We hire machines to plastering contractors from our own depots, and our fitters overhaul them between hires. We want an automatic wall plastering machine for indoor walls, for contractors who now plaster large blocks of flats by hand.

1. It lays and smooths a strip in one cycle, with a trowel 1,000 mm wide that also laps over the strip before. The coat is usually 15 mm and at most 30 mm.
2. It takes 80 kg of mixed mortar per load, shovelled in by hand.
3. It works under any ceiling from 2.3 to 3.1 m, with no height left out and nothing drilled into floor, wall or ceiling.
4. In a 2.6 m room a strip takes under a minute, without loading, moving and setting up.
5. At work it takes up at most 1.2 m along the wall and 1.0 m out from it.
6. Set up for the lowest room it weighs 100 kg, and one person rolls it from strip to strip over bare concrete.
7. For the van it comes apart with hand tools. The main unit then stands no higher than 0.8 m, and nothing else is longer than 1.8 m.
8. It runs on 220 V single phase through a 16 A, 2P+E inlet to IEC 60309. The main motor is rated at 750 W, because small generators feed many sites.
9. It stops by itself at the top and bottom. The operator can also stop it at the machine and from a few steps away. A power cut must not drop the load, and a jam must not break the drive.
10. Wet mortar and grit fall on it all day. Our fitters must be able to change what wears with ordinary tools.
11. We need 300 a year.

The maker should be a general machinery builder with its own cutting, forming, machining, welding and finishing, and with the usual suppliers of castings, mouldings, hydraulics, drives and electrical gear.

---

**What the load does**

Eighty kilograms of mortar weighs 785 N and lies about 0.3 m in front of whatever guides it. I estimate the moving carriage at 72 kg, so the lift raises 152 kg × 9.81 = 1.5 kN. With an allowance for drag I design for 1.8 kN. I also assume that the wall pushes back on the trowel with 400 N.

One central mast is the lightest layout. But when the wall pushes 250 mm off centre, it twists that mast about its upright axis with 100 N·m, and 0.1 mm of play across a mast 50 mm wide becomes 1 mm of coat at the trowel's end. I take two masts, 644 mm apart, and brace them between floor and ceiling. That also answers the ban on drilling.

**Reaching every ceiling**

The masts are 50 × 80 × 2 mm box section in stainless 304, since wet mortar lands on them. With only the upper masts fitted, the machine stands 2,084 mm high. A hydraulic jack under each mast has 100 mm of stroke. Its foot hangs 22 mm off the floor for rolling, so 78 mm of lift remains.

Extensions must therefore come in steps shorter than 78 mm, and in whole rack teeth. Eleven teeth of module 2 make 69.1 mm. Each mast gets three sections of one step, two of four and one of nine. A single four-step section would leave out eight steps, and with them the ceilings from 2,646 to 2,706 mm. The second closes that gap and takes the reach to 3,544 mm. A longer jack would need fewer sections, but it would raise the lowest line of plaster.

At that height, with the wall pushing 250 mm off centre, one mast takes 355 N, which puts 355 × 3.54 / 4 = 314 N·m into it. Load and drag add an estimated 200 N·m. The weakest section is the folded spigot in a joint: 514 N·m over 6,660 mm³ is 77 MPa, against a yield of about 205. The spigots' legs are ground to fit, so that the joints don't rock.

At 25 bar a 32 mm jack gives 2.0 kN, so the pair lifts the empty machine easily. One foot pump feeds both through hoses. Its 30 mm piston moves 10 mm per stroke, which is about 4 mm at the feet.

**The lift**

Wire ropes are cheap in mass. But a 4 mm rope with about 6.3 mm² of steel at 100 GPa stretches 3.6 mm over 2.5 m under 0.9 kN, and unevenly when the mortar lies to one side. Both ropes would also have to be let out and levelled again for each ceiling. A rack on each mast grows with the mast. Two 30-tooth pinions on one cross shaft keep the carriage level.

The 750 W motor gives 5.1 N·m at 1,400 rpm. Through a 40:1 helical gearbox, a 16:20 chain stage and 85% efficiency, the shaft could see 217 N·m. The lift needs 1.8 kN × 30 mm = 54 N·m. A slip hub set to 80 N·m limits the force to 2.7 kN. If one rack took all of that, its tooth root would see 2,667 / (16 × 2 × 0.485) = 172 MPa, and the pinion's, with a factor of 0.358, 233 MPa. C45 carries both. The chain pulls 2.0 kN, against a breaking load of about 18.

A worm gearbox would turn the motor to point at the wall. The motor with its brake is 305 mm long, and the 348 mm between control box and front wall leaves 43 mm for the gearbox. The in-line box lies along the carriage instead.

Four rollers run on each mast. The 200 N·m over 125 mm puts 1.6 kN on a roller, and the wall's thrust up to 0.4 more. Two 6202 bearings take that. Only the right front rollers have flanges. The left ones are plain and wide, so a small error in mast spacing can't jam the carriage.

**Laying up, floating down**

The head turns on two pins. Climbing, it leans back 4° and a hard stainless blade at its foot strikes the coat off. Coming down, it leans 3° the other way and its top edge floats the coat. The two lines lie within 1 mm of each other. Ball-ended screws on the base set the distance to the wall.

An electric actuator could tip the head, but it would have to be told where the ceiling is. I let the ceiling do it. Two wheeled arms are pressed level, their loops push down rockers, and two 400 N gas springs tip the head. They act 72 mm from the pivot, which gives 57 N·m. A damped strut pulls back with 23, so 34 N·m holds the head over. That resists about 230 N at the trowel's top edge. Climbing, the strut alone holds the blade against about 270 N. Neither reaches the full 400 N. That takes a strut of about 300 N and thicker gas springs of about 660 N each, which must be fitted before release and their push at the ceiling worked out. Both pressures are to be tested. The same arms open the switches that end the climb. Pawls hold them until the carriage is back at the bottom.

The mortar lies between the wall and a flap sloping at 33°. A fixed hopper of that height would meet the ceiling 150 mm before the arms are level. The flap stands on two gas struts and is pressed down instead. Its ends are open for the same reason.

**Making and servicing it**

At 300 a year I avoid press tools. Most pieces are laser cut and folded, or sawn from tube: structural steel in base and guides, thin sheet in the hood, stainless wherever mortar lies. Rollers, axles and shafts are turned. Motor, gearbox, hydraulics, gas springs, bearings, castors and switchgear are bought.

The base is welded first, then fitted with jacks and pump. The two guide housings are joined by the motor bed, the drive goes in, and the carriage is lowered over the stub masts. Arms, head and upper masts follow. The control box is wired on the bench and slides out with 150 mm of slack behind it, on M12 plugs. The vibrators' cable has a loop for the tilt.

The blade comes off with five screws and has slots to take up wear. Pinions come out through the end doors once the pawls' springs are unhooked, and the chain is reached from under the belly cover. The rear rollers are set with a key through holes in the hood.

**Against the brief**

- Strip and coat: met in width and thickness; the finish is to be tested. The trowel is 1,000 mm wide: about 920 mm lays fresh mortar, and an 80 mm wing smooths the lap over the last strip. The screws reach 30 mm past the floating line. One cycle is missed where a strip takes more than a load's 36 litres: a 2.6 m room needs 32 at 15 mm but 65 at 30 mm, and a 3.1 m room 39 at 15 mm. May those strips take a second load and cycle?
- Mortar: to be tested. I estimate room for 41 litres of stiff mix, and 80 kg is about 36. A wet mix runs out at the open ends and needs smaller loads, so there the need is missed until the flap gets ends that yield to the ceiling.
- Ceilings: met, 2,084 to 3,544 mm without a gap.
- Time: met by calculation for one cycle, but missed where a strip needs a second, which brings it to as much as 100 s. At 88 mm/s a 2.6 m room takes 24 s each way and a 1 s pause.
- Space: met, 1,078 mm along the wall and 0.9 m out from it with the thickest coat. The operator's step, still to be designed, isn't counted.
- Mass: missed. I estimate just under 115 kg without extensions, and a 2.3 m room needs a few kilograms of them. The whole set weighs about 20 kg. Rolling by one person is to be tested. I see no cheap way to shed the 18 kg or so, and the catch and longer feet named below add more: would you accept the mass if one person can roll it?
- Van: met. The base unit stands 710 mm high with the spigots left in, or 766 mm if the wheel arms are sprung up, and the upper frame is 1.5 m long.
- Supply and motor: met. The motor draws 5.2 A running. Whether a small generator stands the 22 A at start is to be tested.
- Stopping: to be tested. Two stop buttons drop the main contactor, and so does a relay on the radio receiver. Its hand transmitter is still to be chosen and its range tested. Limit switches end the travel, with hard stops behind them. A power cut sets the motor's brake, which must hold 0.9 N·m. The expected 6 mm of run-on is to be tested under load.
- Jam: to be tested. The slip hub limits the torque, but a jam at one rack alone puts all of it on one pinion's key. At 120 N·m that would be 12 kN on about 35 mm², and at 343 MPa C45 is about to yield, so the hub is set to 80 N·m. That leaves 229 MPa on the key and half as much again as the free climb needs, but at the ceiling I estimate that the flap's struts and the wheel arms push back with up to 0.7 kN. The need there rises to 75 N·m, so the setting is to be tested at the ceiling with mortar left on the flap.
- Grit and service: access is met for blade, pinions and chain. The guide rollers need the hood off, so they wait for an overhaul. The mast wipers are to be tested.
- Volume: not shown. The processes suit 300 a year, but the hours per machine have to be worked out against the maker's capacity.

Some weak spots stay open. A strip of about 190 to 270 mm at the floor, and about 30 mm at the ceiling, is left for hand work. The 230 mm above the lower one is struck off but not floated, which misses the smoothing. Whether you take on this hand work is for you to say. The wall's thrust bows the masts by an estimated 1.3 mm at 3 m, or one by 2.3 mm off centre. The head's own frequencies, estimated at 41 to 49 Hz, lie close to the vibrators' 50 Hz and must be measured on the first machine and, if confirmed, moved well above that with deeper beams across the head. Two safety needs are also still missed, and no machine goes out on hire until both are met and tested. Nothing catches the carriage if the chain breaks, so the cross shaft needs an overspeed catch. Its tripping speed, its place and the blow that it passes to keys and racks have to be worked out. The machine is jacked up empty, with a hand holding it plumb. I estimate its centre of mass nearly 50 mm in front of the jacks, and the feet end at 38, so it falls toward the wall if it's let go. It needs longer feet, which keep it from falling forward or back. A plain foot can reach about 90 mm before it turns with its ram into a rear castor, and that lets the machine lean by only about 5°. The reach, a guide against turning and the bending in the rams have to be worked out. One pump feeds both jacks, so the hand must still keep them level, but 78 mm of lift across 644 mm can't topple it sideways. The model has neither the catch nor the longer feet.

design.py (build123d, millimetres) builds the pieces and their assembly, and ends with product, the parts list, where each made piece names the folder of its shop programs. Part 1 of 6:

FILE: design.py
"""Automatic wall plastering machine with a 1,000 mm trowel. The wall lies toward +y; the origin is on the floor between the masts."""

from math import acos, asin, atan2, ceil, cos, degrees, dist, hypot, pi, radians, sin, tan

from build123d import *


X, Y, Z = Vector(1, 0, 0), Vector(0, 1, 0), Vector(0, 0, 1)
SIDES = (-1, 1)  # left, right; sizes along x are those of the right side
STANDING = (Align.CENTER, Align.CENTER, Align.MIN)

# Metric threads: pitch, tap drill, clearance hole, spanner size
PITCH = {3: 0.5, 4: 0.7, 5: 0.8, 6: 1, 8: 1.25, 10: 1.5, 12: 1.75}
CORE = {3: 2.5, 4: 3.3, 5: 4.2, 6: 5, 8: 6.8, 10: 8.5, 12: 10.2}
CLEAR = {3: 3.4, 4: 4.5, 5: 5.5, 6: 6.6, 8: 9, 10: 11, 12: 12.5}
FLATS = {4: 7, 5: 8, 6: 10, 8: 13, 10: 16, 12: 18, 16: 24}
BOLT_HEAD = {6: 4, 8: 5.3, 10: 6.4, 12: 7.5}
NUT_H = {4: 3.2, 5: 4.7, 6: 5.2, 8: 6.8, 10: 8.4, 12: 10.8}
NYLON_H = {4: 1.8, 5: 1.5, 6: 1.8, 8: 2.4, 12: 3.6}
SHOULDER_SCREWS = {8: (6, 11, 13, 5.5), 10: (8, 13, 16, 7), 16: (12, 18, 24, 11)}  # ISO 7379: thread, its length, head, its height
CLINCH = {6: (8.7, 0.9, 11, 4), 8: (10.5, 1.4, 12.7, 5.5), 10: (14, 2.2, 17.4, 7.5)}  # clinch nuts: hole, shank, body, its height
GLAND_HOLE, GROMMET_HOLE, CLINCH_HOLE = 16.3, 12, CLINCH[6][0]
FITTED = {6: 6.1, 8: 8.1}  # jig-drilled holes that locate on their screws
PILOT, SMALL_PILOT = 3.2, 2.2  # for tapping screws of 4.2 and 2.9

# Base
HALF, REAR, FRONT = 420, -195, 245  # plan of base and carriage
TUBE, TUBE_WALL, TUBE_R = 35, 1.5, 3
BASE_LOW = 100
BASE_TOP, BASE_MID = BASE_LOW + TUBE, BASE_LOW + TUBE / 2
SPAN = HALF - TUBE
BEAM_W, BEAM_T = 100, 2.5
BEAM_WINDOWS, BEAM_WINDOW = (-195, -65, 65, 195), (110, 60)
AXLE_PLATE, AXLE_PLATE_T, AXLE_SOCKET = (50, 28), 4, 12.5
PAD, PAD_T, PAD_HOLE = 76, 8, 56
CASTOR_X, CASTOR_YS, CASTOR_HOLES = 380, (-155, 205), 52
CASTOR_TOP = BASE_LOW - PAD_T
CASTOR_D, CASTOR_W, TRAIL = 75, 30, 32
CASTOR_TURNS = (178, -50, -90, -80)
EYE_X, EYE_BOLT_L, EYE_RING, EYE_SLEEVE_D = 317, 45, 13, 10
COAT_X, COAT_BOSS_D, COAT_BOSS_L, COAT_TIP_Y, COAT_BALL_R = 308, 22, 45, 309, 16
COAT_SCREW_L, USUAL_COAT, THICKEST_COAT = 195, 15, 30

# Hydraulics
JACK_D, RAM_D, JACK_STROKE, JACK_SCREW_Y = 38, 20, 100, 27
JACK_LOW, JACK_FACE, JACK_PORT_Z, RAM_END, RAM_THREAD = 84, BASE_TOP - BEAM_T, 92, 52, 26
FOOT_D, FOOT_T, FOOT_BOSS_D, FOOT_H, FOOT_Z = 76, 11, 24, 24, 22
SHELF_X, SHELF_Y, SHELF_Z, SHELF_T = (10, 255), (-180, -BEAM_W / 2 + BEAM_T), 78, 3
PUMP_X, PUMP_Y, PUMP_LOW = (85, 232), (-170, -90), 46
PUMP_SCREWS = [(x, y) for x in (102, 215) for y in (-145, -105)]
PORT_Y, PORT_Z, PORT_D, UNION_L, TEE_L = -150, 58, 13.2, 45, 110  # G1/4
PEDAL_X, PLUNGER_Y, PLUNGER_TOP, PLUNGER_STROKE = 152, -140, 228, 10
PUMP_SPRING_Z, PISTON_D, PISTON_Z = (135, 215), 30, (110, 125)
PEDAL_PIVOT, PEDAL_T, PEDAL_BORE, PEDAL_SWING = (-113, 240), 8, 6.1, 18
TREAD, TREAD_T, TREAD_AT, TREAD_SLOPE = (46, 58), 4, (-262, 274), 40
RELEASE_X, RELEASE_Z = 200, 55
GAUGE_AT, GAUGE_THREAD = (50, -222, 70), 10  # M10 x 1

# Masts and racks
MAST_X, MAST_W, MAST_D, MAST_WALL, MAST_R = 322, 50, 80, 2, 3
STUB_L, MAST_L = 455, 1476
SEAM_Z = BASE_TOP + STUB_L
MAST_TOP = SEAM_Z + MAST_L
MODULE, PRESSURE_ANGLE, BACKLASH = 2, 20, 0.15
TOOTH_PITCH = pi * MODULE
RACK_W, RACK_H, RACK_OFFSET, RACK_THREAD = 16, 16, 14, 7.8
STUB_TEETH, MAST_TEETH, TOP_TEETH = 70, 199, 34
RACK_JOINT = MAST_TEETH * TOOTH_PITCH
STUB_SCREWS = (50, 168, 287, 405)
MAST_SCREWS, TOP_SCREWS = (*range(52, 1000, 118), 1080, 1200), (1300, 1360, 1425)
ACCESS_D, CROSS_HOLE_D, CROSS_HOLE_Z = 10, 12, 375
LOCK_Y, LOCK_Z = -27.5, 20  # lock screws, on the side of the joint that the wall's thrust would open
SPIGOT_T, SPIGOT_PLAY, SPIGOT_SHORT_LEG = 2.5, 0.3, 27
SEAM_PLAY, SEAM_STOCK = 0.05, 0.2  # a side, on the spigot's ground legs
POST_L, SPIGOT_L, PLUG_T = 110, 240, 2
TOP_BAR_X, TOP_BAR_Y, TOP_BAR_W, TOP_BAR_T, TOP_BAR_WALL = (-535, 462), -13, 25, 10, 1.2
END_PLATE, END_PLATE_T, END_PLATE_NOSE = (172, 32), 3, (42, 22)
CAP = (70, 44, 8)
CEILING_Z = MAST_TOP + TOP_BAR_T + CAP[2]

# Mast extensions. They go into the seam over the stubs, in steps that are shorter than the jacks' lift
SHORT_TEETH, MIDDLE_TEETH, LONG_TEETH = 11, 44, 99
SHORT_COUNT, MIDDLE_COUNT = 3, 2  # for each mast, with one long section
EXTENSION_L = {teeth: round(teeth * TOOTH_PITCH, 1) for teeth in (SHORT_TEETH, MIDDLE_TEETH, LONG_TEETH)}
SCREWED_TEETH = {SHORT_TEETH: (3, 9), MIDDLE_TEETH: (6, 17, 28, 39), LONG_TEETH: (8, 29, 50, 71, 92)}  # each has a rack screw behind it
LONG_SPIGOT_L = SPIGOT_L + SHORT_COUNT * EXTENSION_L[SHORT_TEETH]
RACK_END_GAP = 0.2  # so that the tubes seat on each other, not the racks
KIT_X, KIT_Y, KIT_PITCH, KIT_GAP = 850, 390, 90, 10  # where they lie on the floor while they aren't fitted

# Carriage shell
FLOOR_Z, DECK_Z = 177, 365
HOOD_T, PAN_T, WALL_T, PLATE_T = 1, 1, 2, 3
INSIDE_LOW, INSIDE_TOP, INSIDE_HALF = FLOOR_Z + PAN_T, DECK_Z - HOOD_T, HALF - HOOD_T
PAN_RIM, WALL_RETURN, WALL_LIP = 16, 60, 20
NOTCH_X, NOTCH_TOP, WELL_Y = (115, 188), 290, -104
SKIRT_Z = 188
REAR_SCREWS, END_SCREWS = (-406, 205, 406), (-145, 221)
DECK_SCREWS, DECK_SCREW_Y = (-220, 0, 220), 233
SIGHT_D, LATCH_SIGHT_X, OIL_HOLE = 22, 390, (216, 223)
SLOT, SLOT_Y = (36, 24), -126
LABEL, LABEL_T, LABEL_AT, LABEL_RIVETS = (110, 72), 1, (-348, 274), (100, 62)
REST_X, REST_YS = 285, (-171, 224)
RUN_ON, OVERRUN, OVERTRAVEL = 6, 10, 9  # braking distance; from the ends of the stroke to the lower and the upper stops

# Guides
INNER_X, OUTER_X, WEB_Y, OUTER_FOOT, TAB = 268, 374, -186, 140, 31
ROLLER_ZS, SET_BOLT_XS = (207, 332), (314, 352)
SET_BOLT_L, SET_BOLT_RESERVE, LAP_ZS = 80, 2, (250, 290)
ROLLER_D, ROLLER_W, ROLLER_FLANGE_D, ROLLER_FLANGE_T, ROLLER_BORE = 42, 28, 56, 4, 31
BEARING_BORE, BEARING_D, BEARING_W = 15, 35, 11  # 6202
ROLLER_Y = MAST_D / 2 + ROLLER_D / 2 + 0.1
ROLLER_REACH = MAST_W / 2 + 0.3 + ROLLER_FLANGE_T  # mast centre to the end of a roller
WIDE_ROLLER_W = 2 * ROLLER_REACH
AXLE_D, AXLE_L, AXLE_THREAD = 20, OUTER_X - INNER_X - 2 * PLATE_T, 16
SPACER_L, SPACER_BORE = MAST_X - ROLLER_REACH - INNER_X - PLATE_T, 15.2
FORK_X, FORK_BACK, FORK_THROAT, FORK_NOSE, FORK_H = (-48, 11), -61, -31, 12, 26  # from the roller's outer end and the axle
FORK_EARS, FORK_R, FORK_LEAD_IN = ((-33, -29), (1, FORK_X[1])), 5.5, 1
FORK_SEAT_D, FORK_SEAT_L = 10.1, WEB_Y - SET_BOLT_RESERVE + SET_BOLT_L + ROLLER_Y - FORK_BACK
FORK_BOLTS = [x - MAST_X - ROLLER_REACH for x in SET_BOLT_XS]
FORK_AXLE_L, FORK_AXLE_HEAD = FORK_EARS[1][1] - FORK_EARS[0][0], 3
WALL_BOLT_X, WALL_BOLT_ZS = 251, (205, 335)
WALL_EAR, WALL_EAR_BOLT_X = (42, 30), 386
INNER_WINDOWS = [((-42, 42), (236, 332)), ((82, 182), (236, 345)), ((-165, -122), (205, 345))]
GUARD_SLOT, GUARD_PITCH = 8, 13

# Lift drive
PINION_TEETH, PINION_W, PINION_L, PINION_HUB, PINION_BORE = 30, 20, 22, 36, 20
PINION_R = MODULE * PINION_TEETH / 2
SHAFT_Y, SHAFT_Z, SHAFT_D = -(MAST_D / 2 + RACK_H - MODULE + PINION_R), 270, 25
SHOULDER_X = MAST_X - RACK_OFFSET - PINION_W / 2
SHAFT_HALF, SHAFT_THREAD = SHOULDER_X + PINION_L - 0.5, 18
PINION_KEY, SPROCKET_KEY = (6, 6, 18, 3.5), (8, 7, 25, 4)  # DIN 6885: width, height, length, depth in the shaft
KEYWAY_R = 0.5  # keeps the pinion from cracking in the quench
FLANGE_BOLTS, FLANGE_HOLE, FLANGE_T, FLANGE_SHOULDER, COLLAR_GRUB_Z = 75, 10, 8, 10, 20.5  # UFL005
CHAIN_PITCH, CHAIN_ROLLER, SPROCKET_W, SPROCKET_L, SPROCKET_HUB = 12.7, 8.5, 7.2, 28, 46  # ISO 606 08B
SMALL_TEETH, LARGE_TEETH, CHAIN_X, GRUB_Z = 16, 20, 222, 19
SLIP_TORQUE, SLIP_D, SLIP_SEAT, SLIP_ENDS, SLIP_GRUB_Z = 80, 68, 42, (-31, 19), -18  # N m; its ends from the sprocket's face
OUTPUT_D, OUTPUT_END, OUTPUT_THREAD = 30, CHAIN_X + SPROCKET_L - 0.5, 22
MOTOR_Y, MOTOR_Z, MOTOR_D, GEAR_RATIO, MOTOR_RPM = 94, 275, 156, 40, 1400
COWL_X, MOTOR_X, GEARBOX_X, TERMINAL_BOX = -245, -150, (60, 205), 112
CHAIN_CENTRES = hypot(MOTOR_Y - SHAFT_Y, MOTOR_Z - SHAFT_Z)
BED_Z, BED_W, BED_T, BED_RIM, BED_EAR = 190, 190, 2.5, 32, 40
BELLY_X, BELLY_Z, BELLY_SCREWS, BELLY_SCREW_Z = INNER_X, 152, (-200, 200), 168
BELLY_Y = [MOTOR_Y + s * (BED_W / 2 + PAN_T) for s in SIDES]
BED_BOLT_YS, BED_BOLT_Z = (20, 100, 165), 215
GEARBOX_BOLTS = [(x, MOTOR_Y + s * 55) for x in (85, 175) for s in SIDES]

# Deck fittings and wheel arms
WIPER_T, COLLAR_T = 3, 4
COLLAR_TOP = DECK_Z + WIPER_T + COLLAR_T
COLLAR = [(280, -42), (412, -42), (412, 85), (362, 120), (308, 120), (280, 85)]
COLLAR_SCREWS, COLLAR_TACK, COLLAR_SPACER_D = [(390, 35), (390, 70)], (295, 70), 12
CUP_Y, CUP_D, CUP_H, CUP_RIM_D, CUP_RIM_T, CUP_SCREWS = -83, 76, 27, 94, 3, 85
CUP_BORE, FELT_T, CUP_NOTCH_Y = 68, 10, 23
ARM_X, ARM_PIVOT, ARM_D, ARM_WALL, ARM_L, ARM_SWING = 385, (-14, 391), 20, 2, 424, 45
HEEL_PLATE, HEEL_PLATE_T, ARM_BUFFER = (ARM_D, 28), 2, (18, 20, 8)
ARM_HEEL = round((ARM_PIVOT[1] - COLLAR_TOP - ARM_BUFFER[2] - HEEL_PLATE_T) / sin(radians(ARM_SWING)), 1)  # its plate lies flat on the buffer when the arm is up
ARM_WHEEL_D, ARM_WHEEL_W, ARM_WHEEL_H, ARM_MITRE = 50, 20, 48, 45
WHEEL_PLATE, WHEEL_PLATE_T, WHEEL_SCREWS = (44, 52), 2, (34, 42)
ARM_WHEEL_TOP = ARM_PIVOT[1] + (ARM_WHEEL_H + WHEEL_PLATE_T) * cos(radians(ARM_MITRE)) + ARM_WHEEL_D / 2
LIFT = round(CEILING_Z - ARM_WHEEL_TOP)  # until the ceiling has pressed the arms level
END_STOP_Y, END_STOP_HEAD = 24, 10  # a screw in each mast that the collar meets
END_STOP_Z = COLLAR_TOP + LIFT + OVERTRAVEL + END_STOP_HEAD / 2
PLUG_L = 2 * (MAST_TOP - END_STOP_Z)
TOP_SWITCH, TOP_BUSH, TOP_TRAVEL = (-46, 350), 18, 2  # its roller rides on the inner side of the right rack
RELIEF_DEPTH, RELIEF_RAMP, RELIEF_Z = 2.5, 30, TOP_SWITCH[1] + LIFT - SEAM_Z - RACK_JOINT  # where the top rack lets that roller go
RELIEF_RUN = RELIEF_DEPTH / tan(radians(RELIEF_RAMP))
CLEVIS_X, CLEVIS_Y, CLEVIS_H, CLEVIS_T = (352, 406), (-30, 17), 2 * (ARM_PIVOT[1] - COLLAR_TOP), 4
PIN_D, PIN_HEAD_D, PIN_HEAD, PIN_L = 10, 16, 6, CLEVIS_X[1] - CLEVIS_X[0] + 0.4
GROOVE_D, GROOVE_W, PIN_NOSE = 8, 1.05, 3  # for a DIN 6799 clip
HUB_X = CLEVIS_X[0] + CLEVIS_T + 0.5
HUB_D, HUB_NECK_D, HUB_BORE, HUB_L, HUB_ARBOR = 22, 14, 10.1, CLEVIS_X[1] - CLEVIS_T - 0.5 - HUB_X, ARM_X - ARM_D / 2 - HUB_X
COIL_WIRE, COIL_R, COIL_PITCH, COIL_TURNS, COIL_PRELOAD = 3.2, 14, 3.25, 4, 80
COIL_START, COIL_END, COIL_HOOK_R, COIL_HOOK_L = 278, 135, 6, 14
LOOP_Y, LOOP_Z, LOOP_TOP, LOOP_WIRE, LOOP_R = -120, 330, 398, 6, 9
TRIP_Y, TRIP_Z, TRIP_HOLE, TRIP_TRAVEL = -96, 375.5, 6.2, 0.8
TRIP_BUSH, TRIP_SOCKET_Y, TRIP_CASE, TRIP_DEPTH = 8.5, 41, ((-8.7, 8.7), (-10, 39)), 24

# Trip linkage
LEVER_T, LEVER_GAP, LEVER_BORE, LEVER_PIN_L, LEVER_SPACER_D, LEVER_SPACER_BORE = 4, 5.8, 10.1, 16, 16, 10.2
ROCKER_X, PAWL_X = OUTER_X + LEVER_GAP, OUTER_X + 2 * LEVER_GAP
ROCKER_PIVOT, ROCKER_TIP, PAWL_PIVOT = (70, 295), (263, 310), (-125, 290)
ROCKER_SPRING, PAWL_SPRING, SPRING_X = ((125, 210), (125, 297)), ((-37, 256), (-124, 256)), 397.5
SPRING_SPAN = dist(*ROCKER_SPRING) + 5  # inside the hooks
ROCKER_COIL, PAWL_COIL = (14, 1.8), (10, 1)  # outside, wire
RELEASE_ROD, GUIDE_Z, GUIDE_W, GUIDE_LEG, GUIDE_T, GUIDE_SCREWS = (395, -159), (200, 262), 22, 32, 2, (220, 242)
GUIDE_BORE, TAPPET_D, TAPPET_H = 8.4, 24, 12
LINK_X, LINK_PIN, EYE_L, EYE_SEAT, EYE_THREAD = 338, (255, 412), 24, 10, 9
LINK_D, LINK_BODY, LINK_STROKE, LINK_PRELOAD = 15, 54, 20, 4
LINK_BAR_D, LINK_BAR_END, LINK_BAR_THREAD = 12, 10, 13
LUG_X = LINK_X + EYE_SEAT / 2
LINK_SLEEVE_L = ROCKER_X - LUG_X

# Plastering head, drawn upright. It climbs leaning 4 degrees from the wall, and its blade strikes the coat off at y = 366.8.
# It comes down leaning 3 degrees toward the wall, and its top edge floats the coat at y = 367.7.
HEAD_PIVOT, HEAD_MID, FLOAT_LEAN, CLIMB_LEAN = (335, 275), 290, 3, 4
FACE_Y, LIP_Y, TROWEL_Z, TROWEL_T, LIP_H, TROWEL_FOOT = 360, 268, (193, 425), 1.5, 25, 24
TROWEL_HALF, CHEEK_T, WING_W, WING_T, WING_RIM = 457, 3, 80, 2, 24
WING_X, CHEEK_Y = TROWEL_HALF + CHEEK_T, 262
LIP_HOLES, LIP_HOLE_Z, CHEEK_HOLE, SMALL_HOLE = (-210, 0, 210), 414, (315, 345), 5
SKID_H, SKID_BACK, WING_EYE, WING_EYE_D = 14, 4, (346, 203), 10
KEEPER_Y, KEEPER_GAP, KEEPER_H = (270, 350), 7, 17  # fingers on the cheeks that hold the flap's rod down
WING_SIDE = [(340, TROWEL_Z[1]), (CHEEK_Y, 385), (CHEEK_Y, 360), (332, TROWEL_Z[0])]
HEAD_BEAM, HEAD_BEAM_WALL, HEAD_BEAM_Z = (30, 40), 1, 366
RIB_X, RIB_T, RIB_Y, RIB_LOW = 400, 5, 275, 222
RIB_TOE_YS, RIB_TOE_Z = (320, 337), TROWEL_Z[0] + TROWEL_T + 0.5
BOSS_D, BOSS_NECK_D, BOSS_L, BOSS_COLLAR, BUSH_D, HEAD_PIN_D = 30, 26, 19.4, 14.7, 20, 16
STRAP_T, STRAP_Y, STRAP_H, STRAP_NOSE, STRAP_HOLES = 4, 187, 90, 17, [(212, 258), (212, 322)]
BRACKET_FOOT, STOP_X, STOP_ZS = 35, RIB_X + RIB_T / 2, (233, 347)
CHANNEL_HALF, CHANNEL_H, CHANNEL_LEG = RIB_X, 104, 18
CHANNEL_Y = FACE_Y - TROWEL_T - CHANNEL_LEG
CHANNEL_WINDOW = ((50, 210), (-15, 35))
PIN_WAY_L, PIN_WAY_W = 60, 30  # in each end of the channel, to fit the head's bush and pin
VIBRATOR_XS, VIBRATOR_HOLES, VIBRATOR_D, VIBRATOR_H, VIBRATOR_FOOT = (-260, 0, 260), (44, 76), 58, 35, 8
BLADE_W, BLADE_T, BLADE_PROUD, BLADE_BEVEL, BLADE_LAND = 26, 2, 1, 30, 0.5
BLADE_SCREWS, BLADE_SCREW_Y = (-432, -216, 0, 216, 432), 346
CLIP_XS, CLIP_Z = (-298, -143, 143, 228), 386
WING_BOLT, STAY_ENDS, BRACE_Z, BRACE_W = (345, 215), ((250, 278), (335, 346)), 364, 12
DAMPER_END, DAMPER_X, DAMPER_BODY = (310, 390), WING_X + WING_T + LEVER_GAP + EYE_SEAT / 2, 148
DAMPER_PIN_HEAD = DAMPER_X - EYE_SEAT / 2 - CLEVIS_X[1]
STAY_L, STAY_W = dist(*STAY_ENDS), 12

# Mortar flap, drawn from its lower edge
FLAP_HALF, FLAP_L, FLAP_T, FLAP_SLOPE, FLAP_RIM = TROWEL_HALF - 1, 286, 1, 33, (8, 17)
FLAP_PIVOT, FLAP_SLOT, FLAP_LUG_T, FLAP_LUG_H, FLAP_LUG_GAP, FLAP_LUG_HOLE = (-236, 12), (12, 38), 3, 9, 14, 8.3
FLAP_ROD_D, FLAP_ROD_AT = 6, (-3, -3)
STIFFENER, STIFFENER_WALL, STIFFENER_HALF = (30, 15), 1, FLAP_HALF - 3
FLAP_ROLLER_AT, FLAP_ROLLER_D, FLAP_ROLLER_BORE, FLAP_ROLLER_W = (-276, -16), 22, 8.2, FLAP_LUG_GAP - 1
TAB_TOP, CUSHION_T = INSIDE_LOW + PLATE_T, 3
STRUT_X, STRUT_Y, STRUT_D, STRUT_STROKE, STRUT_THREAD, STRUT_FOOT = 335, 100, 22, 140, 22, TAB_TOP + CUSHION_T
STRUT_ROCK = (2, 8)  # at the deck, toward the mast and toward the wall: each strut rocks on its cushions, so that its rod takes no side load

# Doors, drawn from the hinge axis on their outer face
DOOR_T, DOOR_RIM, DOOR_PROUD, DOOR_EDGE, DOOR_SWING = 1, 13, 14, 6, 100
END_DOOR, END_HINGE_Y, END_DOOR_Z, END_HINGES, END_LOCK = (290, 140), -146, 270, (-41, 41), (268, 0)
BOX_DOOR, BOX_HINGE_X, BOX_DOOR_Z, BOX_HINGES, BOX_LOCK = (346, 180), -268, 261, (-50, 52), (306, 0)
HINGE_EAR, HINGE_FOOT, LOCK_REACH, CAM_L, CAM_T, CAM_RAMP = (14, 8.5), 15.7, 20, 30, 2, (8, 5)
CAM_Z = -(DOOR_PROUD + HOOD_T + 0.2)
GASKET_U, GASKET_V, GASKET_W, GASKET_T = (8, 337), (-74, 88), 10, 18  # the shut door squeezes it to 13
PANEL_HOLE, BUTTON_DEPTH = 22.3, 40  # IEC 60947-5-1
LAMPS, STOP_BUTTON = [(169, 43), (280, 43)], (224, 43)
BUTTONS = [(171 + 42 * k, -43) for k in range(4)]  # start, stop, up, down

# Control box
BOX_X, BOX_Z, BOX_BACK, BOX_T = (-257, 82), (197, 343), -105, 1
FRAME_X, FRAME_Z = (-278, 110), (184, 350)
FRAME_SCREWS = [(-270, 283), (-270, 241), (101, 323), (101, 221)]
FRAME_HOLES = [(FRAME_SCREWS[-1][0], z) for z in (197, 247, 299)]
PANEL_X, PANEL_H, PANEL_T, BOARD_WINDOW = (-252, 56), 96, 1, (54, 66)
PANEL_Y = BOX_BACK - BOX_T - PANEL_T
RAIL_X, RAIL_STOP, RAIL_STUDS, EARTH_STUD = (-251, -25), 5, (-235, -40), (-235, 205)
WALL_EARTH, HEAD_EARTH, HOOD_EARTH, DOOR_EARTH, LUG_L = (-130, 270), (-130, -30), (225, 282), (80, -50), 14
BOX_STUDS = [(x, BOX_DOOR_Z) for x in RAIL_STUDS] + [EARTH_STUD]
DEVICES, DEVICE_H = (36, 18, 90, 18, 27, 18, 9), 82  # terminals, 24 V supply, reversing pair, overload relay, main contactor, breaker, fuse
BOARD, BOARD_T, BOARD_X, BOARD_HOLES, STANDOFF_D, STANDOFF_L = (74, 90), 1.6, 16, (66, 82), 4.2, 8
BOARD_PLUGS = ((-4, -38), (18.5, 35), (-3, 38))  # control, vibrator and aerial plugs
SOCKET_XS, SOCKET_Z = (-236, -206, -176, -146, -116, -48), 326  # lower, left and right switches; vibrators, motor, supply
SOCKET_H, SOCKET_TAIL, CABLE_PLUG_L, CABLE_PLUG_NOSE = 6, 10, 40, 9  # IEC 61076-2, M12
AERIAL_AT, AERIAL_L, AERIAL_THREAD, AERIAL_GLAND_X = (40, -60), 45, 9, 4
INLET_AT, INLET, INLET_SCREWS, INLET_FOOT = (243, 310), (76, 78), (65, 34), 10
FRONT_GLAND = (120, 340)
LOWER_SWITCH, SWITCH_PIVOT_Z, SWITCH_LEVER, SWITCH_SCREWS, SWITCH_H = (-398, 170), 160, 50, 46, 50
LOOM_HOLES, OUTER_LOOM_HOLE = ((-96, 352), (200, 250)), (-2, 352)
LOOM_CLIPS, LOOM_DROP = [((80, -30), X), ((190, -30), X), ((130, -85), (1, -0.6, 0)), ((SOCKET_XS[3], 35), Y)], 7  # under the deck, clear of chain and motor


# ---------------------------------------------------------------- features


def at(point, axis=Z, across=None):
    """The place that stands a piece's z on axis, and its x on across."""
    return Location(Plane(origin=point, x_dir=across or (Y if abs(Vector(axis).X) > 0.9 else X), z_dir=axis))


def block(xs, ys, zs, mode=Mode.ADD):
    with Locations((min(xs), min(ys), min(zs))):
        Box(*(abs(b - a) for a, b in (xs, ys, zs)), align=Align.MIN, mode=mode)


def rod(start, along, d, length, mode=Mode.ADD):
    with Locations(at(start, along)):
        Cylinder(d / 2, length, align=STANDING, mode=mode)


def holes(points, along, d, depth):
    with Locations(*[at(p, along) for p in points]):
        Cylinder(d / 2, depth, align=STANDING, mode=Mode.SUBTRACT)


def core_depth(m, depth):
    return depth + 2.5 * PITCH[m]


def blind_threads(points, along, m, depth):
    """Tapped holes, with the tap drill's run-on and point."""
    holes(points, along, m, depth)
    holes(points, along, CORE[m], core_depth(m, depth))
    with Locations(*[at(Vector(p) + along * core_depth(m, depth), along) for p in points]):
        Cone(CORE[m] / 2, 0, 0.3 * CORE[m], align=STANDING, mode=Mode.SUBTRACT)


def outline(*points, r=0, mode=Mode.ADD):
    """A polygon in the open sketch, its corners rounded to r."""
    turn = sum(a[0] * b[1] - a[1] * b[0] for a, b in zip(points, points[1:] + points[:1]))
    face = Face(Wire.make_polygon(points if turn > 0 else points[::-1]))
    add(face.fillet_2d(r, face.vertices()) if r else face, mode=mode)


def panel(us, vs, r=0, mode=Mode.ADD):
    outline((us[0], vs[0]), (us[1], vs[0]), (us[1], vs[1]), (us[0], vs[1]), r=r, mode=mode)


def window(us, vs, r=2):
    panel(us, vs, r, Mode.SUBTRACT)


def pierce(points, d):
    with Locations(*points):
        Circle(d / 2, mode=Mode.SUBTRACT)


def disc(centre, r):
    with Locations(centre):
        Circle(r)


def about(middle, size):
    return (middle - size / 2, middle + size / 2)


def grid(size, middle=(0, 0)):
    return [(u, v) for u in about(middle[0], size[0]) for v in about(middle[1], size[1])]


def turned(*profile, mode=Mode.ADD):
    """Revolves (diameter, z) points about z."""
    with BuildSketch(Plane.XZ) as section:
        outline(*[(d / 2, z) for d, z in profile])
    revolve(section.sketch, Axis.Z, mode=mode)


def hexagon(flats, z0, z1):
    """A hexagon with turned-off corners."""
    corners = flats / cos(pi / 6)
    edge = (corners - flats) / 2 * tan(pi / 6)
    with BuildPart() as body:
        with BuildSketch(Plane.XY.offset(z0)):
            RegularPolygon(corners / 2, 6)
        extrude(amount=z1 - z0)
        turned((0, z0), (flats - 0.2, z0), (corners + 0.2, z0 + edge), (corners + 0.2, z1 - edge), (flats - 0.2, z1), (0, z1), mode=Mode.INTERSECT)
    add(body.part)


def box_tube(plane, size, wall, r, length):
    with BuildSketch(plane) as section:
        RectangleRounded(*size, r)
        RectangleRounded(size[0] - 2 * wall, size[1] - 2 * wall, r - wall, mode=Mode.SUBTRACT)
    extrude(section.sketch, length)


def flange(a, b, wall, leg, length, t, inset=(0, 0), shape=None):
    """A square bend with an inside radius of t, and its reliefs. a to b is the outer corner, from which the sheet runs along wall and the flange along leg.
    inset shortens the bend at a box corner; shape gives the flange's free corners as (distance from a, height), from b back to a."""
    a, b = Vector(a), Vector(b)
    way, width, outer, relief = (b - a).normalized(), (b - a).length, 2 * t, max(t, 1.5)
    start, end = inset[0], width - inset[1]

    def slab(points, up, through, mode):
        extrude(Face(Wire.make_polygon([a + way * u + up * v for u, v in points])), t, dir=through, mode=mode)

    deep = outer + relief
    slab([(-relief, 0), (width + relief, 0), (width + relief, deep), (end, deep), (end, outer), (start, outer), (start, deep), (-relief, deep)], wall, leg, Mode.SUBTRACT)
    centre, diagonal = a + way * start + (wall + leg) * outer, (wall + leg).normalized()
    arcs = [Edge.make_three_point_arc(centre - leg * r, centre - diagonal * r, centre - wall * r) for r in (t, outer)]
    ends = [Edge.make_line(centre - v * t, centre - v * outer) for v in (leg, wall)]
    extrude(Face(Wire([arcs[0], ends[1], arcs[1], ends[0]])), end - start, dir=way)
    slab([(0, outer), (width, outer), *(shape or [(width, length), (0, length)])], leg, wall, Mode.ADD)


def tray(plane, us, vs, depth, t, sides="nsew"):
    """Folds the rims of a sheet that lies on plane toward its normal. The north and south rims cover the ends of the others."""
    corner, short, spot = 2 * t + max(t, 1.5), t + 0.5, lambda u, v: plane.from_local_coords((u, v))
    for name, v, way in (("s", vs[0], 1), ("n", vs[1], -1)):
        if name in sides:
            flange(spot(us[0], v), spot(us[1], v), plane.y_dir * way, plane.z_dir, depth, t, (corner, corner))
    low, high = "s" in sides, "n" in sides
    for u, way in ((us[0], 1), (us[1], -1)):
        flange(spot(u, vs[0] + short * low), spot(u, vs[1] - short * high), plane.x_dir * way, plane.z_dir, depth, t, ((corner - short) * low, (corner - short) * high))


def mirrored(piece):
    with BuildPart() as part:
        add(piece)
        mirror(about=Plane.YZ, mode=Mode.REPLACE)
    return part.part


def polar(r, angle, centre=(0, 0)):
    return (centre[0] + r * cos(radians(angle)), centre[1] + r * sin(radians(angle)))


def swung(point, centre, angle):
    u, v = point[0] - centre[0], point[1] - centre[1]
    return polar(hypot(u, v), degrees(atan2(v, u)) + angle, centre)


def keyway_height(bore, key):
    return bore / 2 + key[1] - key[3] + 0.4


def key_seat(z, d, key):
    """The seat of a parallel key on the +x side of a shaft along z."""
    with BuildSketch(Plane.YZ.offset(d / 2 - key[3])) as seat:
        with Locations((0, z)):
            SlotOverall(key[2], key[0], rotation=90)
    extrude(seat.sketch, key[3], mode=Mode.SUBTRACT)


# ---------------------------------------------------------------- base


def make_side_tube():
    with BuildPart() as part:
        box_tube(Plane.ZX.offset(REAR), (TUBE, TUBE), TUBE_WALL, TUBE_R, FRONT - REAR)
    return part.part


def long_tube(hole_x, d, front_d):
    with BuildPart() as part:
        box_tube(Plane.YZ.offset(-SPAN), (TUBE, TUBE), TUBE_WALL, TUBE_R, 2 * SPAN)
        holes([(s * hole_x, -TUBE / 2, 0) for s in SIDES], Y, d, TUBE_WALL)
        holes([(s * hole_x, TUBE / 2, 0) for s in SIDES], -Y, front_d, TUBE_WALL)
    return part.part


def make_rear_tube():
    return long_tube(EYE_X, CLEAR[6], EYE_SLEEVE_D + 0.5)


def make_front_tube():
    return long_tube(COAT_X, COAT_BOSS_D, COAT_BOSS_D)


def make_mast_beam():
    """Carries the masts on its back and the jacks under it."""
    with BuildPart() as part:
        with BuildSketch():
            Rectangle(2 * SPAN, BEAM_W)
            pierce([(s * MAST_X, 0) for s in SIDES], JACK_D + 0.6)
            pierce(grid((2 * MAST_X, 2 * JACK_SCREW_Y)), CLEAR[6])
            for x in BEAM_WINDOWS:
                window(about(x, BEAM_WINDOW[0]), about(0, BEAM_WINDOW[1]), 12)
        extrude(amount=-BEAM_T)
        for s in SIDES:
            flange((-SPAN, s * BEAM_W / 2, 0), (SPAN, s * BEAM_W / 2, 0), Y * -s, -Z, TUBE, BEAM_T)
    return part.part


def make_pump_shelf():
    width, rise = SHELF_X[1] - SHELF_X[0], BASE_LOW - SHELF_Z
    with BuildPart() as part:
        with BuildSketch():
            panel(SHELF_X, SHELF_Y)
            window(about(PEDAL_X, 42), (PLUNGER_Y - 21, WELL_Y), 4)
            window((SHELF_X[0] + 14, PUMP_X[0] - 10), (SHELF_Y[0] + 18, SHELF_Y[1] - 18), 10)
            pierce(PUMP_SCREWS, CLEAR[8])
        extrude(amount=SHELF_T)
        for y, way in zip(SHELF_Y, (Y, -Y)):
            flange((SHELF_X[0], y, 0), (SHELF_X[1], y, 0), way, Z, rise, SHELF_T, shape=[(width, rise), (-rise, rise)])
    return part.part


def make_castor_pad():
    with BuildPart() as part:
        with BuildSketch():
            RectangleRounded(PAD, PAD, 5)
            pierce(grid((CASTOR_HOLES, CASTOR_HOLES)), 6)
            pierce([(0, 0)], PAD_HOLE)
        extrude(amount=PAD_T)
    return part.part


def make_axle_plate():
    """Takes the stub axle of a transport wheel."""
    with BuildPart() as part:
        with BuildSketch():
            RectangleRounded(*AXLE_PLATE, 3)
            pierce([(0, 0)], AXLE_SOCKET)
        extrude(amount=AXLE_PLATE_T)
    return part.part


def sleeve(d, bore, length, edge=0.5):
    with BuildPart() as part:
        Cylinder(d / 2, length, align=STANDING)
        if edge:
            chamfer(part.edges().filter_by(GeomType.CIRCLE), edge)
        Hole(bore / 2)
    return part.part


def make_coat_boss():
    return sleeve(COAT_BOSS_D - 0.1, 12, COAT_BOSS_L, 1)


FOOT_PROFILE = [(FOOT_D - 3, 0), (FOOT_D, 1.5), (FOOT_D, FOOT_T - 2), (FOOT_D - 4, FOOT_T), (FOOT_BOSS_D, FOOT_T + 3), (FOOT_BOSS_D, FOOT_H - 1), (FOOT_BOSS_D - 2, FOOT_H)]


def make_foot():
    with BuildPart() as part:
        turned((12, 0), *FOOT_PROFILE, (12, FOOT_H))
    return part.part


def make_pedal_lever():
    y, z = PEDAL_PIVOT
    seat = [polar(r, 180 - TREAD_SLOPE, TREAD_AT) for r in (-TREAD[1] / 2, 18)]
    with BuildPart() as part:
        with BuildSketch(Plane.YZ):
            outline((y + 6, z + 7), (PLUNGER_Y, z + 11), (REAR, z + 11), *seat, (seat[1][0] - 4, seat[1][1] - 6), (seat[0][0], z), (REAR, PLUNGER_TOP + 4), (PLUNGER_Y - 20, PLUNGER_TOP), (y - 14, PLUNGER_TOP), (y - 6, z - 7), (y + 6, z - 9), r=1)
            pierce([PEDAL_PIVOT], PEDAL_BORE)
        extrude(amount=PEDAL_T / 2, both=True)
    return part.part


def make_pedal_tread():
    with BuildPart() as part:
        with BuildSketch():
            RectangleRounded(*TREAD, 4)
        extrude(amount=TREAD_T)
    return part.part


# ---------------------------------------------------------------- masts


STUB_MAST = (STUB_L, STUB_SCREWS, ((LOCK_Y, LOCK_Z), (LOCK_Y, STUB_L - LOCK_Z)), ())
LONG_MAST = (MAST_L, MAST_SCREWS + TOP_SCREWS, ((LOCK_Y, LOCK_Z), (END_STOP_Y, END_STOP_Z - SEAM_Z)), (CROSS_HOLE_Z,))


def mast(length, screws, locks, cross_holes):
    """A right mast. The rack is screwed on from inside, through the holes in the wall side."""
    with BuildPart() as part:
        box_tube(Plane.XY, (MAST_W, MAST_D), MAST_WALL, MAST_R, length)
        holes([(-RACK_OFFSET, MAST_D / 2, z) for z in screws], -Y, ACCESS_D, MAST_WALL)
        holes([(-RACK_OFFSET, -MAST_D / 2, z) for z in screws], Y, CLEAR[5], MAST_WALL)
        holes([(MAST_W / 2, *p) for p in locks], -X, CLEAR[6], MAST_WALL)
        for z in cross_holes:
            holes([(0, -MAST_D / 2, z)], Y, CROSS_HOLE_D, MAST_D)
    return part.part


def make_stub_mast():
    return mast(*STUB_MAST)


def make_mast_right():
    return mast(*LONG_MAST)


def make_mast_left():
    return mirrored(make_mast_right())


def rack(teeth, screws, end_gap=0):
    """Its back lies on y = 0. Both ends are cut in the middle of a gap, so that the pitch runs on across the mast joint."""
    slope, pitch_line = tan(radians(PRESSURE_ANGLE)), MODULE - RACK_H
    half = TOOTH_PITCH / 4 + BACKLASH / 2
    flank = [(pitch_line + 1.25 * MODULE, half - 1.25 * MODULE * slope), (-RACK_H, half + MODULE * slope)]
    tooth, root, length = flank + [(y, TOOTH_PITCH - z) for y, z in flank[::-1]], flank[0][0], teeth * TOOTH_PITCH
    with BuildPart() as part:
        with BuildSketch(Plane.YZ.offset(-RACK_W / 2)):
            outline((0, end_gap), (root, end_gap), *[(y, z + k * TOOTH_PITCH) for k in range(teeth) for y, z in tooth], (root, length - end_gap), (0, length - end_gap))
        extrude(amount=RACK_W)
        blind_threads([(0, 0, z) for z in screws], -Y, 5, RACK_THREAD)
    return part.part


def make_stub_rack():
    return rack(STUB_TEETH, STUB_SCREWS)


def make_mast_rack():
    return rack(MAST_TEETH, MAST_SCREWS)


TOP_RACK = (TOP_TEETH, [z - RACK_JOINT for z in TOP_SCREWS])


def make_top_rack():
    """One side is relieved from the end of the lift upward, for the top switch"""
    x, top = -RACK_W / 2, TOP_TEETH * TOOTH_PITCH
    with BuildPart() as part:
        add(rack(*TOP_RACK))
        with BuildSketch(Plane.XZ):
            outline((x, RELIEF_Z), (x + RELIEF_DEPTH, RELIEF_Z + RELIEF_RUN), (x + RELIEF_DEPTH, top), (x, top))
        extrude(amount=RACK_H, mode=Mode.SUBTRACT)
    return part.part


def spigot(length, locks, t=SPIGOT_T, play=SPIGOT_PLAY):
    """A channel that fits inside a mast. Its short leg passes the heads of the rack screws"""
    x, y = MAST_W / 2 - MAST_WALL, MAST_D / 2 - MAST_WALL - play
    with BuildPart() as part:
        with BuildSketch(Plane.YZ.offset(x)):
            Rectangle(2 * y, length)
            pierce(locks, CLINCH_HOLE)
        extrude(amount=-t)
        for s, leg in zip(SIDES, (SPIGOT_SHORT_LEG, 2 * x - MAST_WALL)):
            flange((x, s * y, -length / 2), (x, s * y, length / 2), Y * -s, -X, leg, t, shape=[(length, leg - 3), (length - 8, leg), (8, leg), (0, leg - 3)])
    return part.part


def make_mast_post():
    return spigot(POST_L, [(LOCK_Y, z) for z in about(0, POST_L - 2 * LOCK_Z)])


def seam_locks(shorts=0):
    """The lock screws of a spigot that passes through so many short extensions, from its middle: a pair at each seam."""
    return [(LOCK_Y, z) for k in range(shorts + 1) for z in about((k - shorts / 2) * EXTENSION_L[SHORT_TEETH], 2 * LOCK_Z)]


def folded_spigot(length=SPIGOT_L, shorts=0):
    return spigot(length, seam_locks(shorts), play=SEAM_PLAY - SEAM_STOCK)


SPIGOT_HALF = MAST_D / 2 - MAST_WALL - SEAM_PLAY


def make_mast_spigot():
    """Its legs are ground to suit the two tubes, which are cut from one length, so that the seam can't rock"""
    with BuildPart() as part:
        add(folded_spigot())
        Box(MAST_W, 2 * SPIGOT_HALF, SPIGOT_L, mode=Mode.INTERSECT)
    return part.part


def make_top_plug():
    return spigot(PLUG_L, [(END_STOP_Y, 0)], PLUG_T)


def make_top_bar():
    with BuildPart() as part:
        box_tube(Plane.YZ.offset(TOP_BAR_X[0]), (TOP_BAR_W, TOP_BAR_T), TOP_BAR_WALL, 2 * TOP_BAR_WALL, TOP_BAR_X[1] - TOP_BAR_X[0])
    return part.part


def make_end_plate():
    (length, height), (run, rise) = END_PLATE, END_PLATE_NOSE
    with BuildPart() as part:
        with BuildSketch(Plane.YZ):
            outline((0, 0), (length, 0), (length, rise - height), (length - run, -height), (0, -height), r=1)
        extrude(amount=END_PLATE_T)
    return part.part


def make_mast_cap():
    with BuildPart() as part:
        with BuildSketch():
            RectangleRounded(*CAP[:2], 2)
        extrude(amount=CAP[2])
    return part.part


def extension_screws(teeth):
    return [(n - 0.5) * TOOTH_PITCH for n in SCREWED_TEETH[teeth]]


def extension_tube(teeth):
    """Both ends are alike: turned over, a section fits the left mast"""
    length = EXTENSION_L[teeth]
    return length, extension_screws(teeth), ((LOCK_Y, LOCK_Z), (LOCK_Y, length - LOCK_Z)), ()


def extension_rack(teeth):
    return rack(teeth, extension_screws(teeth), RACK_END_GAP)


def make_short_extension():
    return mast(*extension_tube(SHORT_TEETH))


def make_middle_extension():
    return mast(*extension_tube(MIDDLE_TEETH))


def make_long_extension():
    return mast(*extension_tube(LONG_TEETH))


def make_short_rack():
    return extension_rack(SHORT_TEETH)


def make_middle_rack():
    return extension_rack(MIDDLE_TEETH)


def make_long_rack():
    return extension_rack(LONG_TEETH)


def make_long_spigot():
    """Stands in the stub or a middle extension, and runs through the short ones into the long one or the top mast.
    It slides right up into these, so that under a ceiling they go on from the side. Its legs are ground"""
    with BuildPart() as part:
        add(folded_spigot(LONG_SPIGOT_L, SHORT_COUNT))
        Box(MAST_W, 2 * SPIGOT_HALF, LONG_SPIGOT_L, mode=Mode.INTERSECT)
    return part.part


# ---------------------------------------------------------------- carriage frame and guides

AXLES = [(ROLLER_Y, z) for z in ROLLER_ZS]
SET_BOLTS = [(x, z) for z in ROLLER_ZS for x in SET_BOLT_XS]
LAP_SCREWS = [(sum(SET_BOLT_XS) / 2, z) for z in LAP_ZS]
WEB_Z = (ROLLER_ZS[0] - 14, INSIDE_TOP)
WALL_BOLTS = [(WALL_BOLT_X, z) for z in WALL_BOLT_ZS] + [(WALL_EAR_BOLT_X, z) for z in STOP_ZS]

def inner_plate(windows, slots=(), switch=()):
    """Inner wall of a guide housing. It carries the shaft bearing, the motor bed and the front wall"""
    x, back, front = INNER_X + PLATE_T, WEB_Y + PLATE_T, FRONT - WALL_T
    with BuildPart() as part:
        with BuildSketch(Plane.YZ.offset(INNER_X)):
            panel((back, front), (INSIDE_LOW, INSIDE_TOP))
            for ys, zs in windows:
                window(ys, zs, 12)
            for y, zs in slots:
                window(about(y, GUARD_SLOT), zs, 3)
            for point in switch:
                pierce([point], CLEAR[12])
            pierce([(SHAFT_Y, SHAFT_Z)], SHAFT_D + 11)
            pierce([(SHAFT_Y, z) for z in about(SHAFT_Z, FLANGE_BOLTS)], FLANGE_HOLE)
            pierce(AXLES, FITTED[8])
            pierce([(y, BED_BOLT_Z) for y in BED_BOLT_YS], FITTED[6])
            pierce(LOOM_HOLES, GROMMET_HOLE)
        extrude(amount=PLATE_T)
        flange((INNER_X, back, WEB_Z[0]), (INNER_X, back, WEB_Z[1]), Y, X, OUTER_X - INNER_X - 8, PLATE_T)
        flange((x, front, WEB_Z[0]), (x, front, WEB_Z[1] - 10), -Y, -X, TAB, PLATE_T)
        for ys in ((back, back + 45), (front - 45, front)):
            flange((INNER_X, ys[0], INSIDE_LOW), (INNER_X, ys[1], INSIDE_LOW), Z, X, TAB, PLATE_T)
        holes([(u, back, z) for u, z in SET_BOLTS], Y, CLINCH[10][0], PLATE_T)
        holes([(u, back, z) for u, z in LAP_SCREWS], Y, CLEAR[6], PLATE_T)
        holes([(WALL_BOLT_X, front, z) for z in WALL_BOLT_ZS], -Y, CLEAR[6], PLATE_T)
        holes([(REST_X, y, INSIDE_LOW) for y in REST_YS], Z, CLEAR[10], PLATE_T)
    return part.part


def make_inner_plate_right():
    """Its windows are barred, so that a finger in the end door can't reach the chain."""
    return inner_plate((), [(y + GUARD_SLOT / 2, zs) for ys, zs in INNER_WINDOWS for y in range(ys[0], ys[1] - 2, GUARD_PITCH)], [TOP_SWITCH])


def make_inner_plate_left():
    return mirrored(inner_plate(INNER_WINDOWS))


def make_outer_plate_right():
    """Outer wall of a guide housing, with the trip levers on its outside. Its two front ears take the head's weight and thrust"""
    x, front, chin = OUTER_X - PLATE_T, FRONT - WALL_T, STOP_ZS[0] - WALL_EAR[1] / 2
    with BuildPart() as part:
        with BuildSketch(Plane.YZ.offset(x)):
            outline((WEB_Y, INSIDE_LOW), (OUTER_FOOT, INSIDE_LOW), (OUTER_FOOT, INSIDE_LOW + 15), (front - 15, chin), (front, chin), (front, INSIDE_TOP), (WEB_Y, INSIDE_TOP))
            window((LOOP_Y - 24, LOOP_Y + 10), (LOOP_Z - 8, DECK_Z + 5), 4)
            window((-130, -40), (194, 223), 12)
            window((-24, 42), (200, 335), 12)
            window((95, 215), (236, 342), 12)
            pierce([(SHAFT_Y, SHAFT_Z)], 2 * (PINION_R + MODULE) + 6)
            pierce(AXLES, FITTED[8])
            pierce([ROCKER_PIVOT, PAWL_PIVOT], 8.2)
            pierce([OUTER_LOOM_HOLE], GROMMET_HOLE)
            pierce([ROCKER_SPRING[0], PAWL_SPRING[0]], 5)
            pierce([(RELEASE_ROD[1], z) for z in GUIDE_SCREWS], CLEAR[5])
        extrude(amount=PLATE_T)
        flange((OUTER_X, WEB_Y, WEB_Z[0]), (OUTER_X, WEB_Y, WEB_Z[1]), Y, -X, OUTER_X - SET_BOLT_XS[0] + 15, PLATE_T)
        flange((x, COLLAR_SCREWS[0][1] - 15, INSIDE_TOP), (x, COLLAR_SCREWS[1][1] + 15, INSIDE_TOP), -Z, X, TAB, PLATE_T)
        flange((OUTER_X, STRUT_Y - 15, INSIDE_LOW), (OUTER_X, OUTER_FOOT, INSIDE_LOW), Z, -X, OUTER_X - STRUT_X + 13, PLATE_T)
        for z in STOP_ZS:
            flange(*[(x, front, edge) for edge in about(z, WALL_EAR[1])], -Y, X, WALL_EAR[0], PLATE_T)
            holes([(WALL_EAR_BOLT_X, front, z)], -Y, CLEAR[6], PLATE_T)
            holes([(STOP_X, front, z)], -Y, CLEAR[8], PLATE_T)
        holes([(u, WEB_Y, z) for u, z in SET_BOLTS], Y, CLEAR[10], PLATE_T)
        holes([(u, WEB_Y, z) for u, z in LAP_SCREWS], Y, CLEAR[6], PLATE_T)
        holes([(*p, INSIDE_TOP) for p in COLLAR_SCREWS], -Z, CLINCH_HOLE, PLATE_T)
        holes([(STRUT_X, STRUT_Y, INSIDE_LOW)], Z, CLEAR[8], PLATE_T)
    return part.part


def make_outer_plate_left():
    return mirrored(make_outer_plate_right())


def make_motor_bed():
    """Ties the guide housings together. With the belly cover off, the gearbox slides in its slots and the chain's link lies in the last window"""
    ys = about(MOTOR_Y, BED_W)
    with BuildPart() as part:
        with BuildSketch():
            panel((-INNER_X, INNER_X), ys)
            for xs in ((-235, -110), (-85, 45), (200, 250)):
                window(xs, about(MOTOR_Y, BED_W - 46), 15)
            window((102, 158), about(MOTOR_Y, 84), 15)
            with Locations(*GEARBOX_BOLTS):
                SlotOverall(CLEAR[10] + 12, CLEAR[10], rotation=90, mode=Mode.SUBTRACT)
        extrude(amount=-BED_T)
        for y, way in zip(ys, (Y, -Y)):
            flange((15 - INNER_X, y, 0), (INNER_X - 15, y, 0), way, -Z, BED_RIM, BED_T)
            holes([(x, y, BELLY_SCREW_Z - BED_Z) for x in BELLY_SCREWS], way, CLINCH_HOLE, BED_T)
        for s in SIDES:
            for ear in ((ys[0], ROLLER_Y - 15), (ROLLER_Y + 15, ys[1])):
                flange((s * INNER_X, ear[0], -BED_T), (s * INNER_X, ear[1], -BED_T), X * -s, Z, BED_EAR, BED_T)
            holes([(s * INNER_X, y, BED_BOLT_Z - BED_Z) for y in BED_BOLT_YS], X * -s, FITTED[6], BED_T)
    return part.part


PLAIN_END = [(ROLLER_D - 1, 0), (ROLLER_D, 0.5)]
FLANGED_END = [(ROLLER_FLANGE_D - 1, 0), (ROLLER_FLANGE_D, 0.5), (ROLLER_FLANGE_D, ROLLER_FLANGE_T - 1), (ROLLER_FLANGE_D - 2, ROLLER_FLANGE_T), (ROLLER_D, ROLLER_FLANGE_T)]
ROLLER_SEAT = [(BEARING_D + 1, 0), (BEARING_D - 0.02, 0.5), (BEARING_D - 0.02, BEARING_W), (ROLLER_BORE, BEARING_W)]  # N7 for a 6202


def roller(width, end):
    half = [*ROLLER_SEAT[::-1], *end]
    with BuildPart() as part:
        turned(*half, *[(d, width - z) for d, z in half[::-1]])
    return part.part


def make_roller():
    """Runs on the back of a mast, beside the rack."""
    return roller(ROLLER_W, PLAIN_END)


def make_front_roller():
    """Bears on both corners of the left mast, which is free to lie 4 mm to either side"""
    return roller(WIDE_ROLLER_W, PLAIN_END)


def make_guide_roller():
    """Bears on both corners of the right mast. Its flanges alone guide the carriage sideways"""
    return roller(WIDE_ROLLER_W, FLANGED_END)


AXLE_PROFILE = [(BEARING_BORE - 1, 0), (BEARING_BORE, 0.5), (BEARING_BORE, SPACER_L + WIDE_ROLLER_W), (AXLE_D, SPACER_L + WIDE_ROLLER_W), (AXLE_D, AXLE_L - 0.5), (AXLE_D - 1, AXLE_L)]


def make_roller_axle():
    with BuildPart() as part:
        turned((0, 0), *AXLE_PROFILE, (0, AXLE_L))
        blind_threads([(0, 0, 0)], Z, 8, AXLE_THREAD)
        blind_threads([(0, 0, AXLE_L)], -Z, 8, AXLE_THREAD)
    return part.part


def make_axle_spacer():
    return sleeve(AXLE_D, SPACER_BORE, SPACER_L)


def make_roller_fork():
    """Holds a rear roller beside the rack. It sits on the ends of two jack screws, which a key sets through the hood's holes."""
    (x0, x1), ((a0, a1), (b0, b1)) = FORK_X, FORK_EARS
    with BuildPart() as part:
        with BuildSketch() as plan:
            outline((x0, FORK_BACK), (x1, FORK_BACK), (b1, FORK_NOSE), (b0, FORK_NOSE), (b0, FORK_THROAT), (a1, FORK_THROAT), (a1, FORK_NOSE), (a0, FORK_NOSE), (a0, FORK_THROAT), (x0, FORK_THROAT))
            fillet([v for v in plan.vertices() if abs(v.Y - FORK_THROAT) < 0.01 and x0 < v.X < x1], FORK_R)
            chamfer([v for v in plan.vertices().group_by(Axis.Y)[-1] if a0 < v.X < b1], FORK_LEAD_IN)
        extrude(amount=FORK_H / 2, both=True)
        holes([(b1, 0, 0)], -X, BEARING_BORE, FORK_AXLE_L)
        holes([((b0 + b1) / 2, 0, FORK_H / 2)], -Z, 5, FORK_H / 2)
        holes([(x, FORK_BACK, 0) for x in FORK_BOLTS], Y, FORK_SEAT_D, FORK_SEAT_L)
    return part.part


FORK_AXLE_PROFILE = [(AXLE_D - 1, -FORK_AXLE_HEAD), (AXLE_D, 0.5 - FORK_AXLE_HEAD), (AXLE_D, 0), (BEARING_BORE, 0), (BEARING_BORE, FORK_AXLE_L - 0.5), (BEARING_BORE - 1, FORK_AXLE_L)]


def make_fork_axle():
    with BuildPart() as part:
        turned((0, -FORK_AXLE_HEAD), *FORK_AXLE_PROFILE, (0, FORK_AXLE_L))
    return part.part
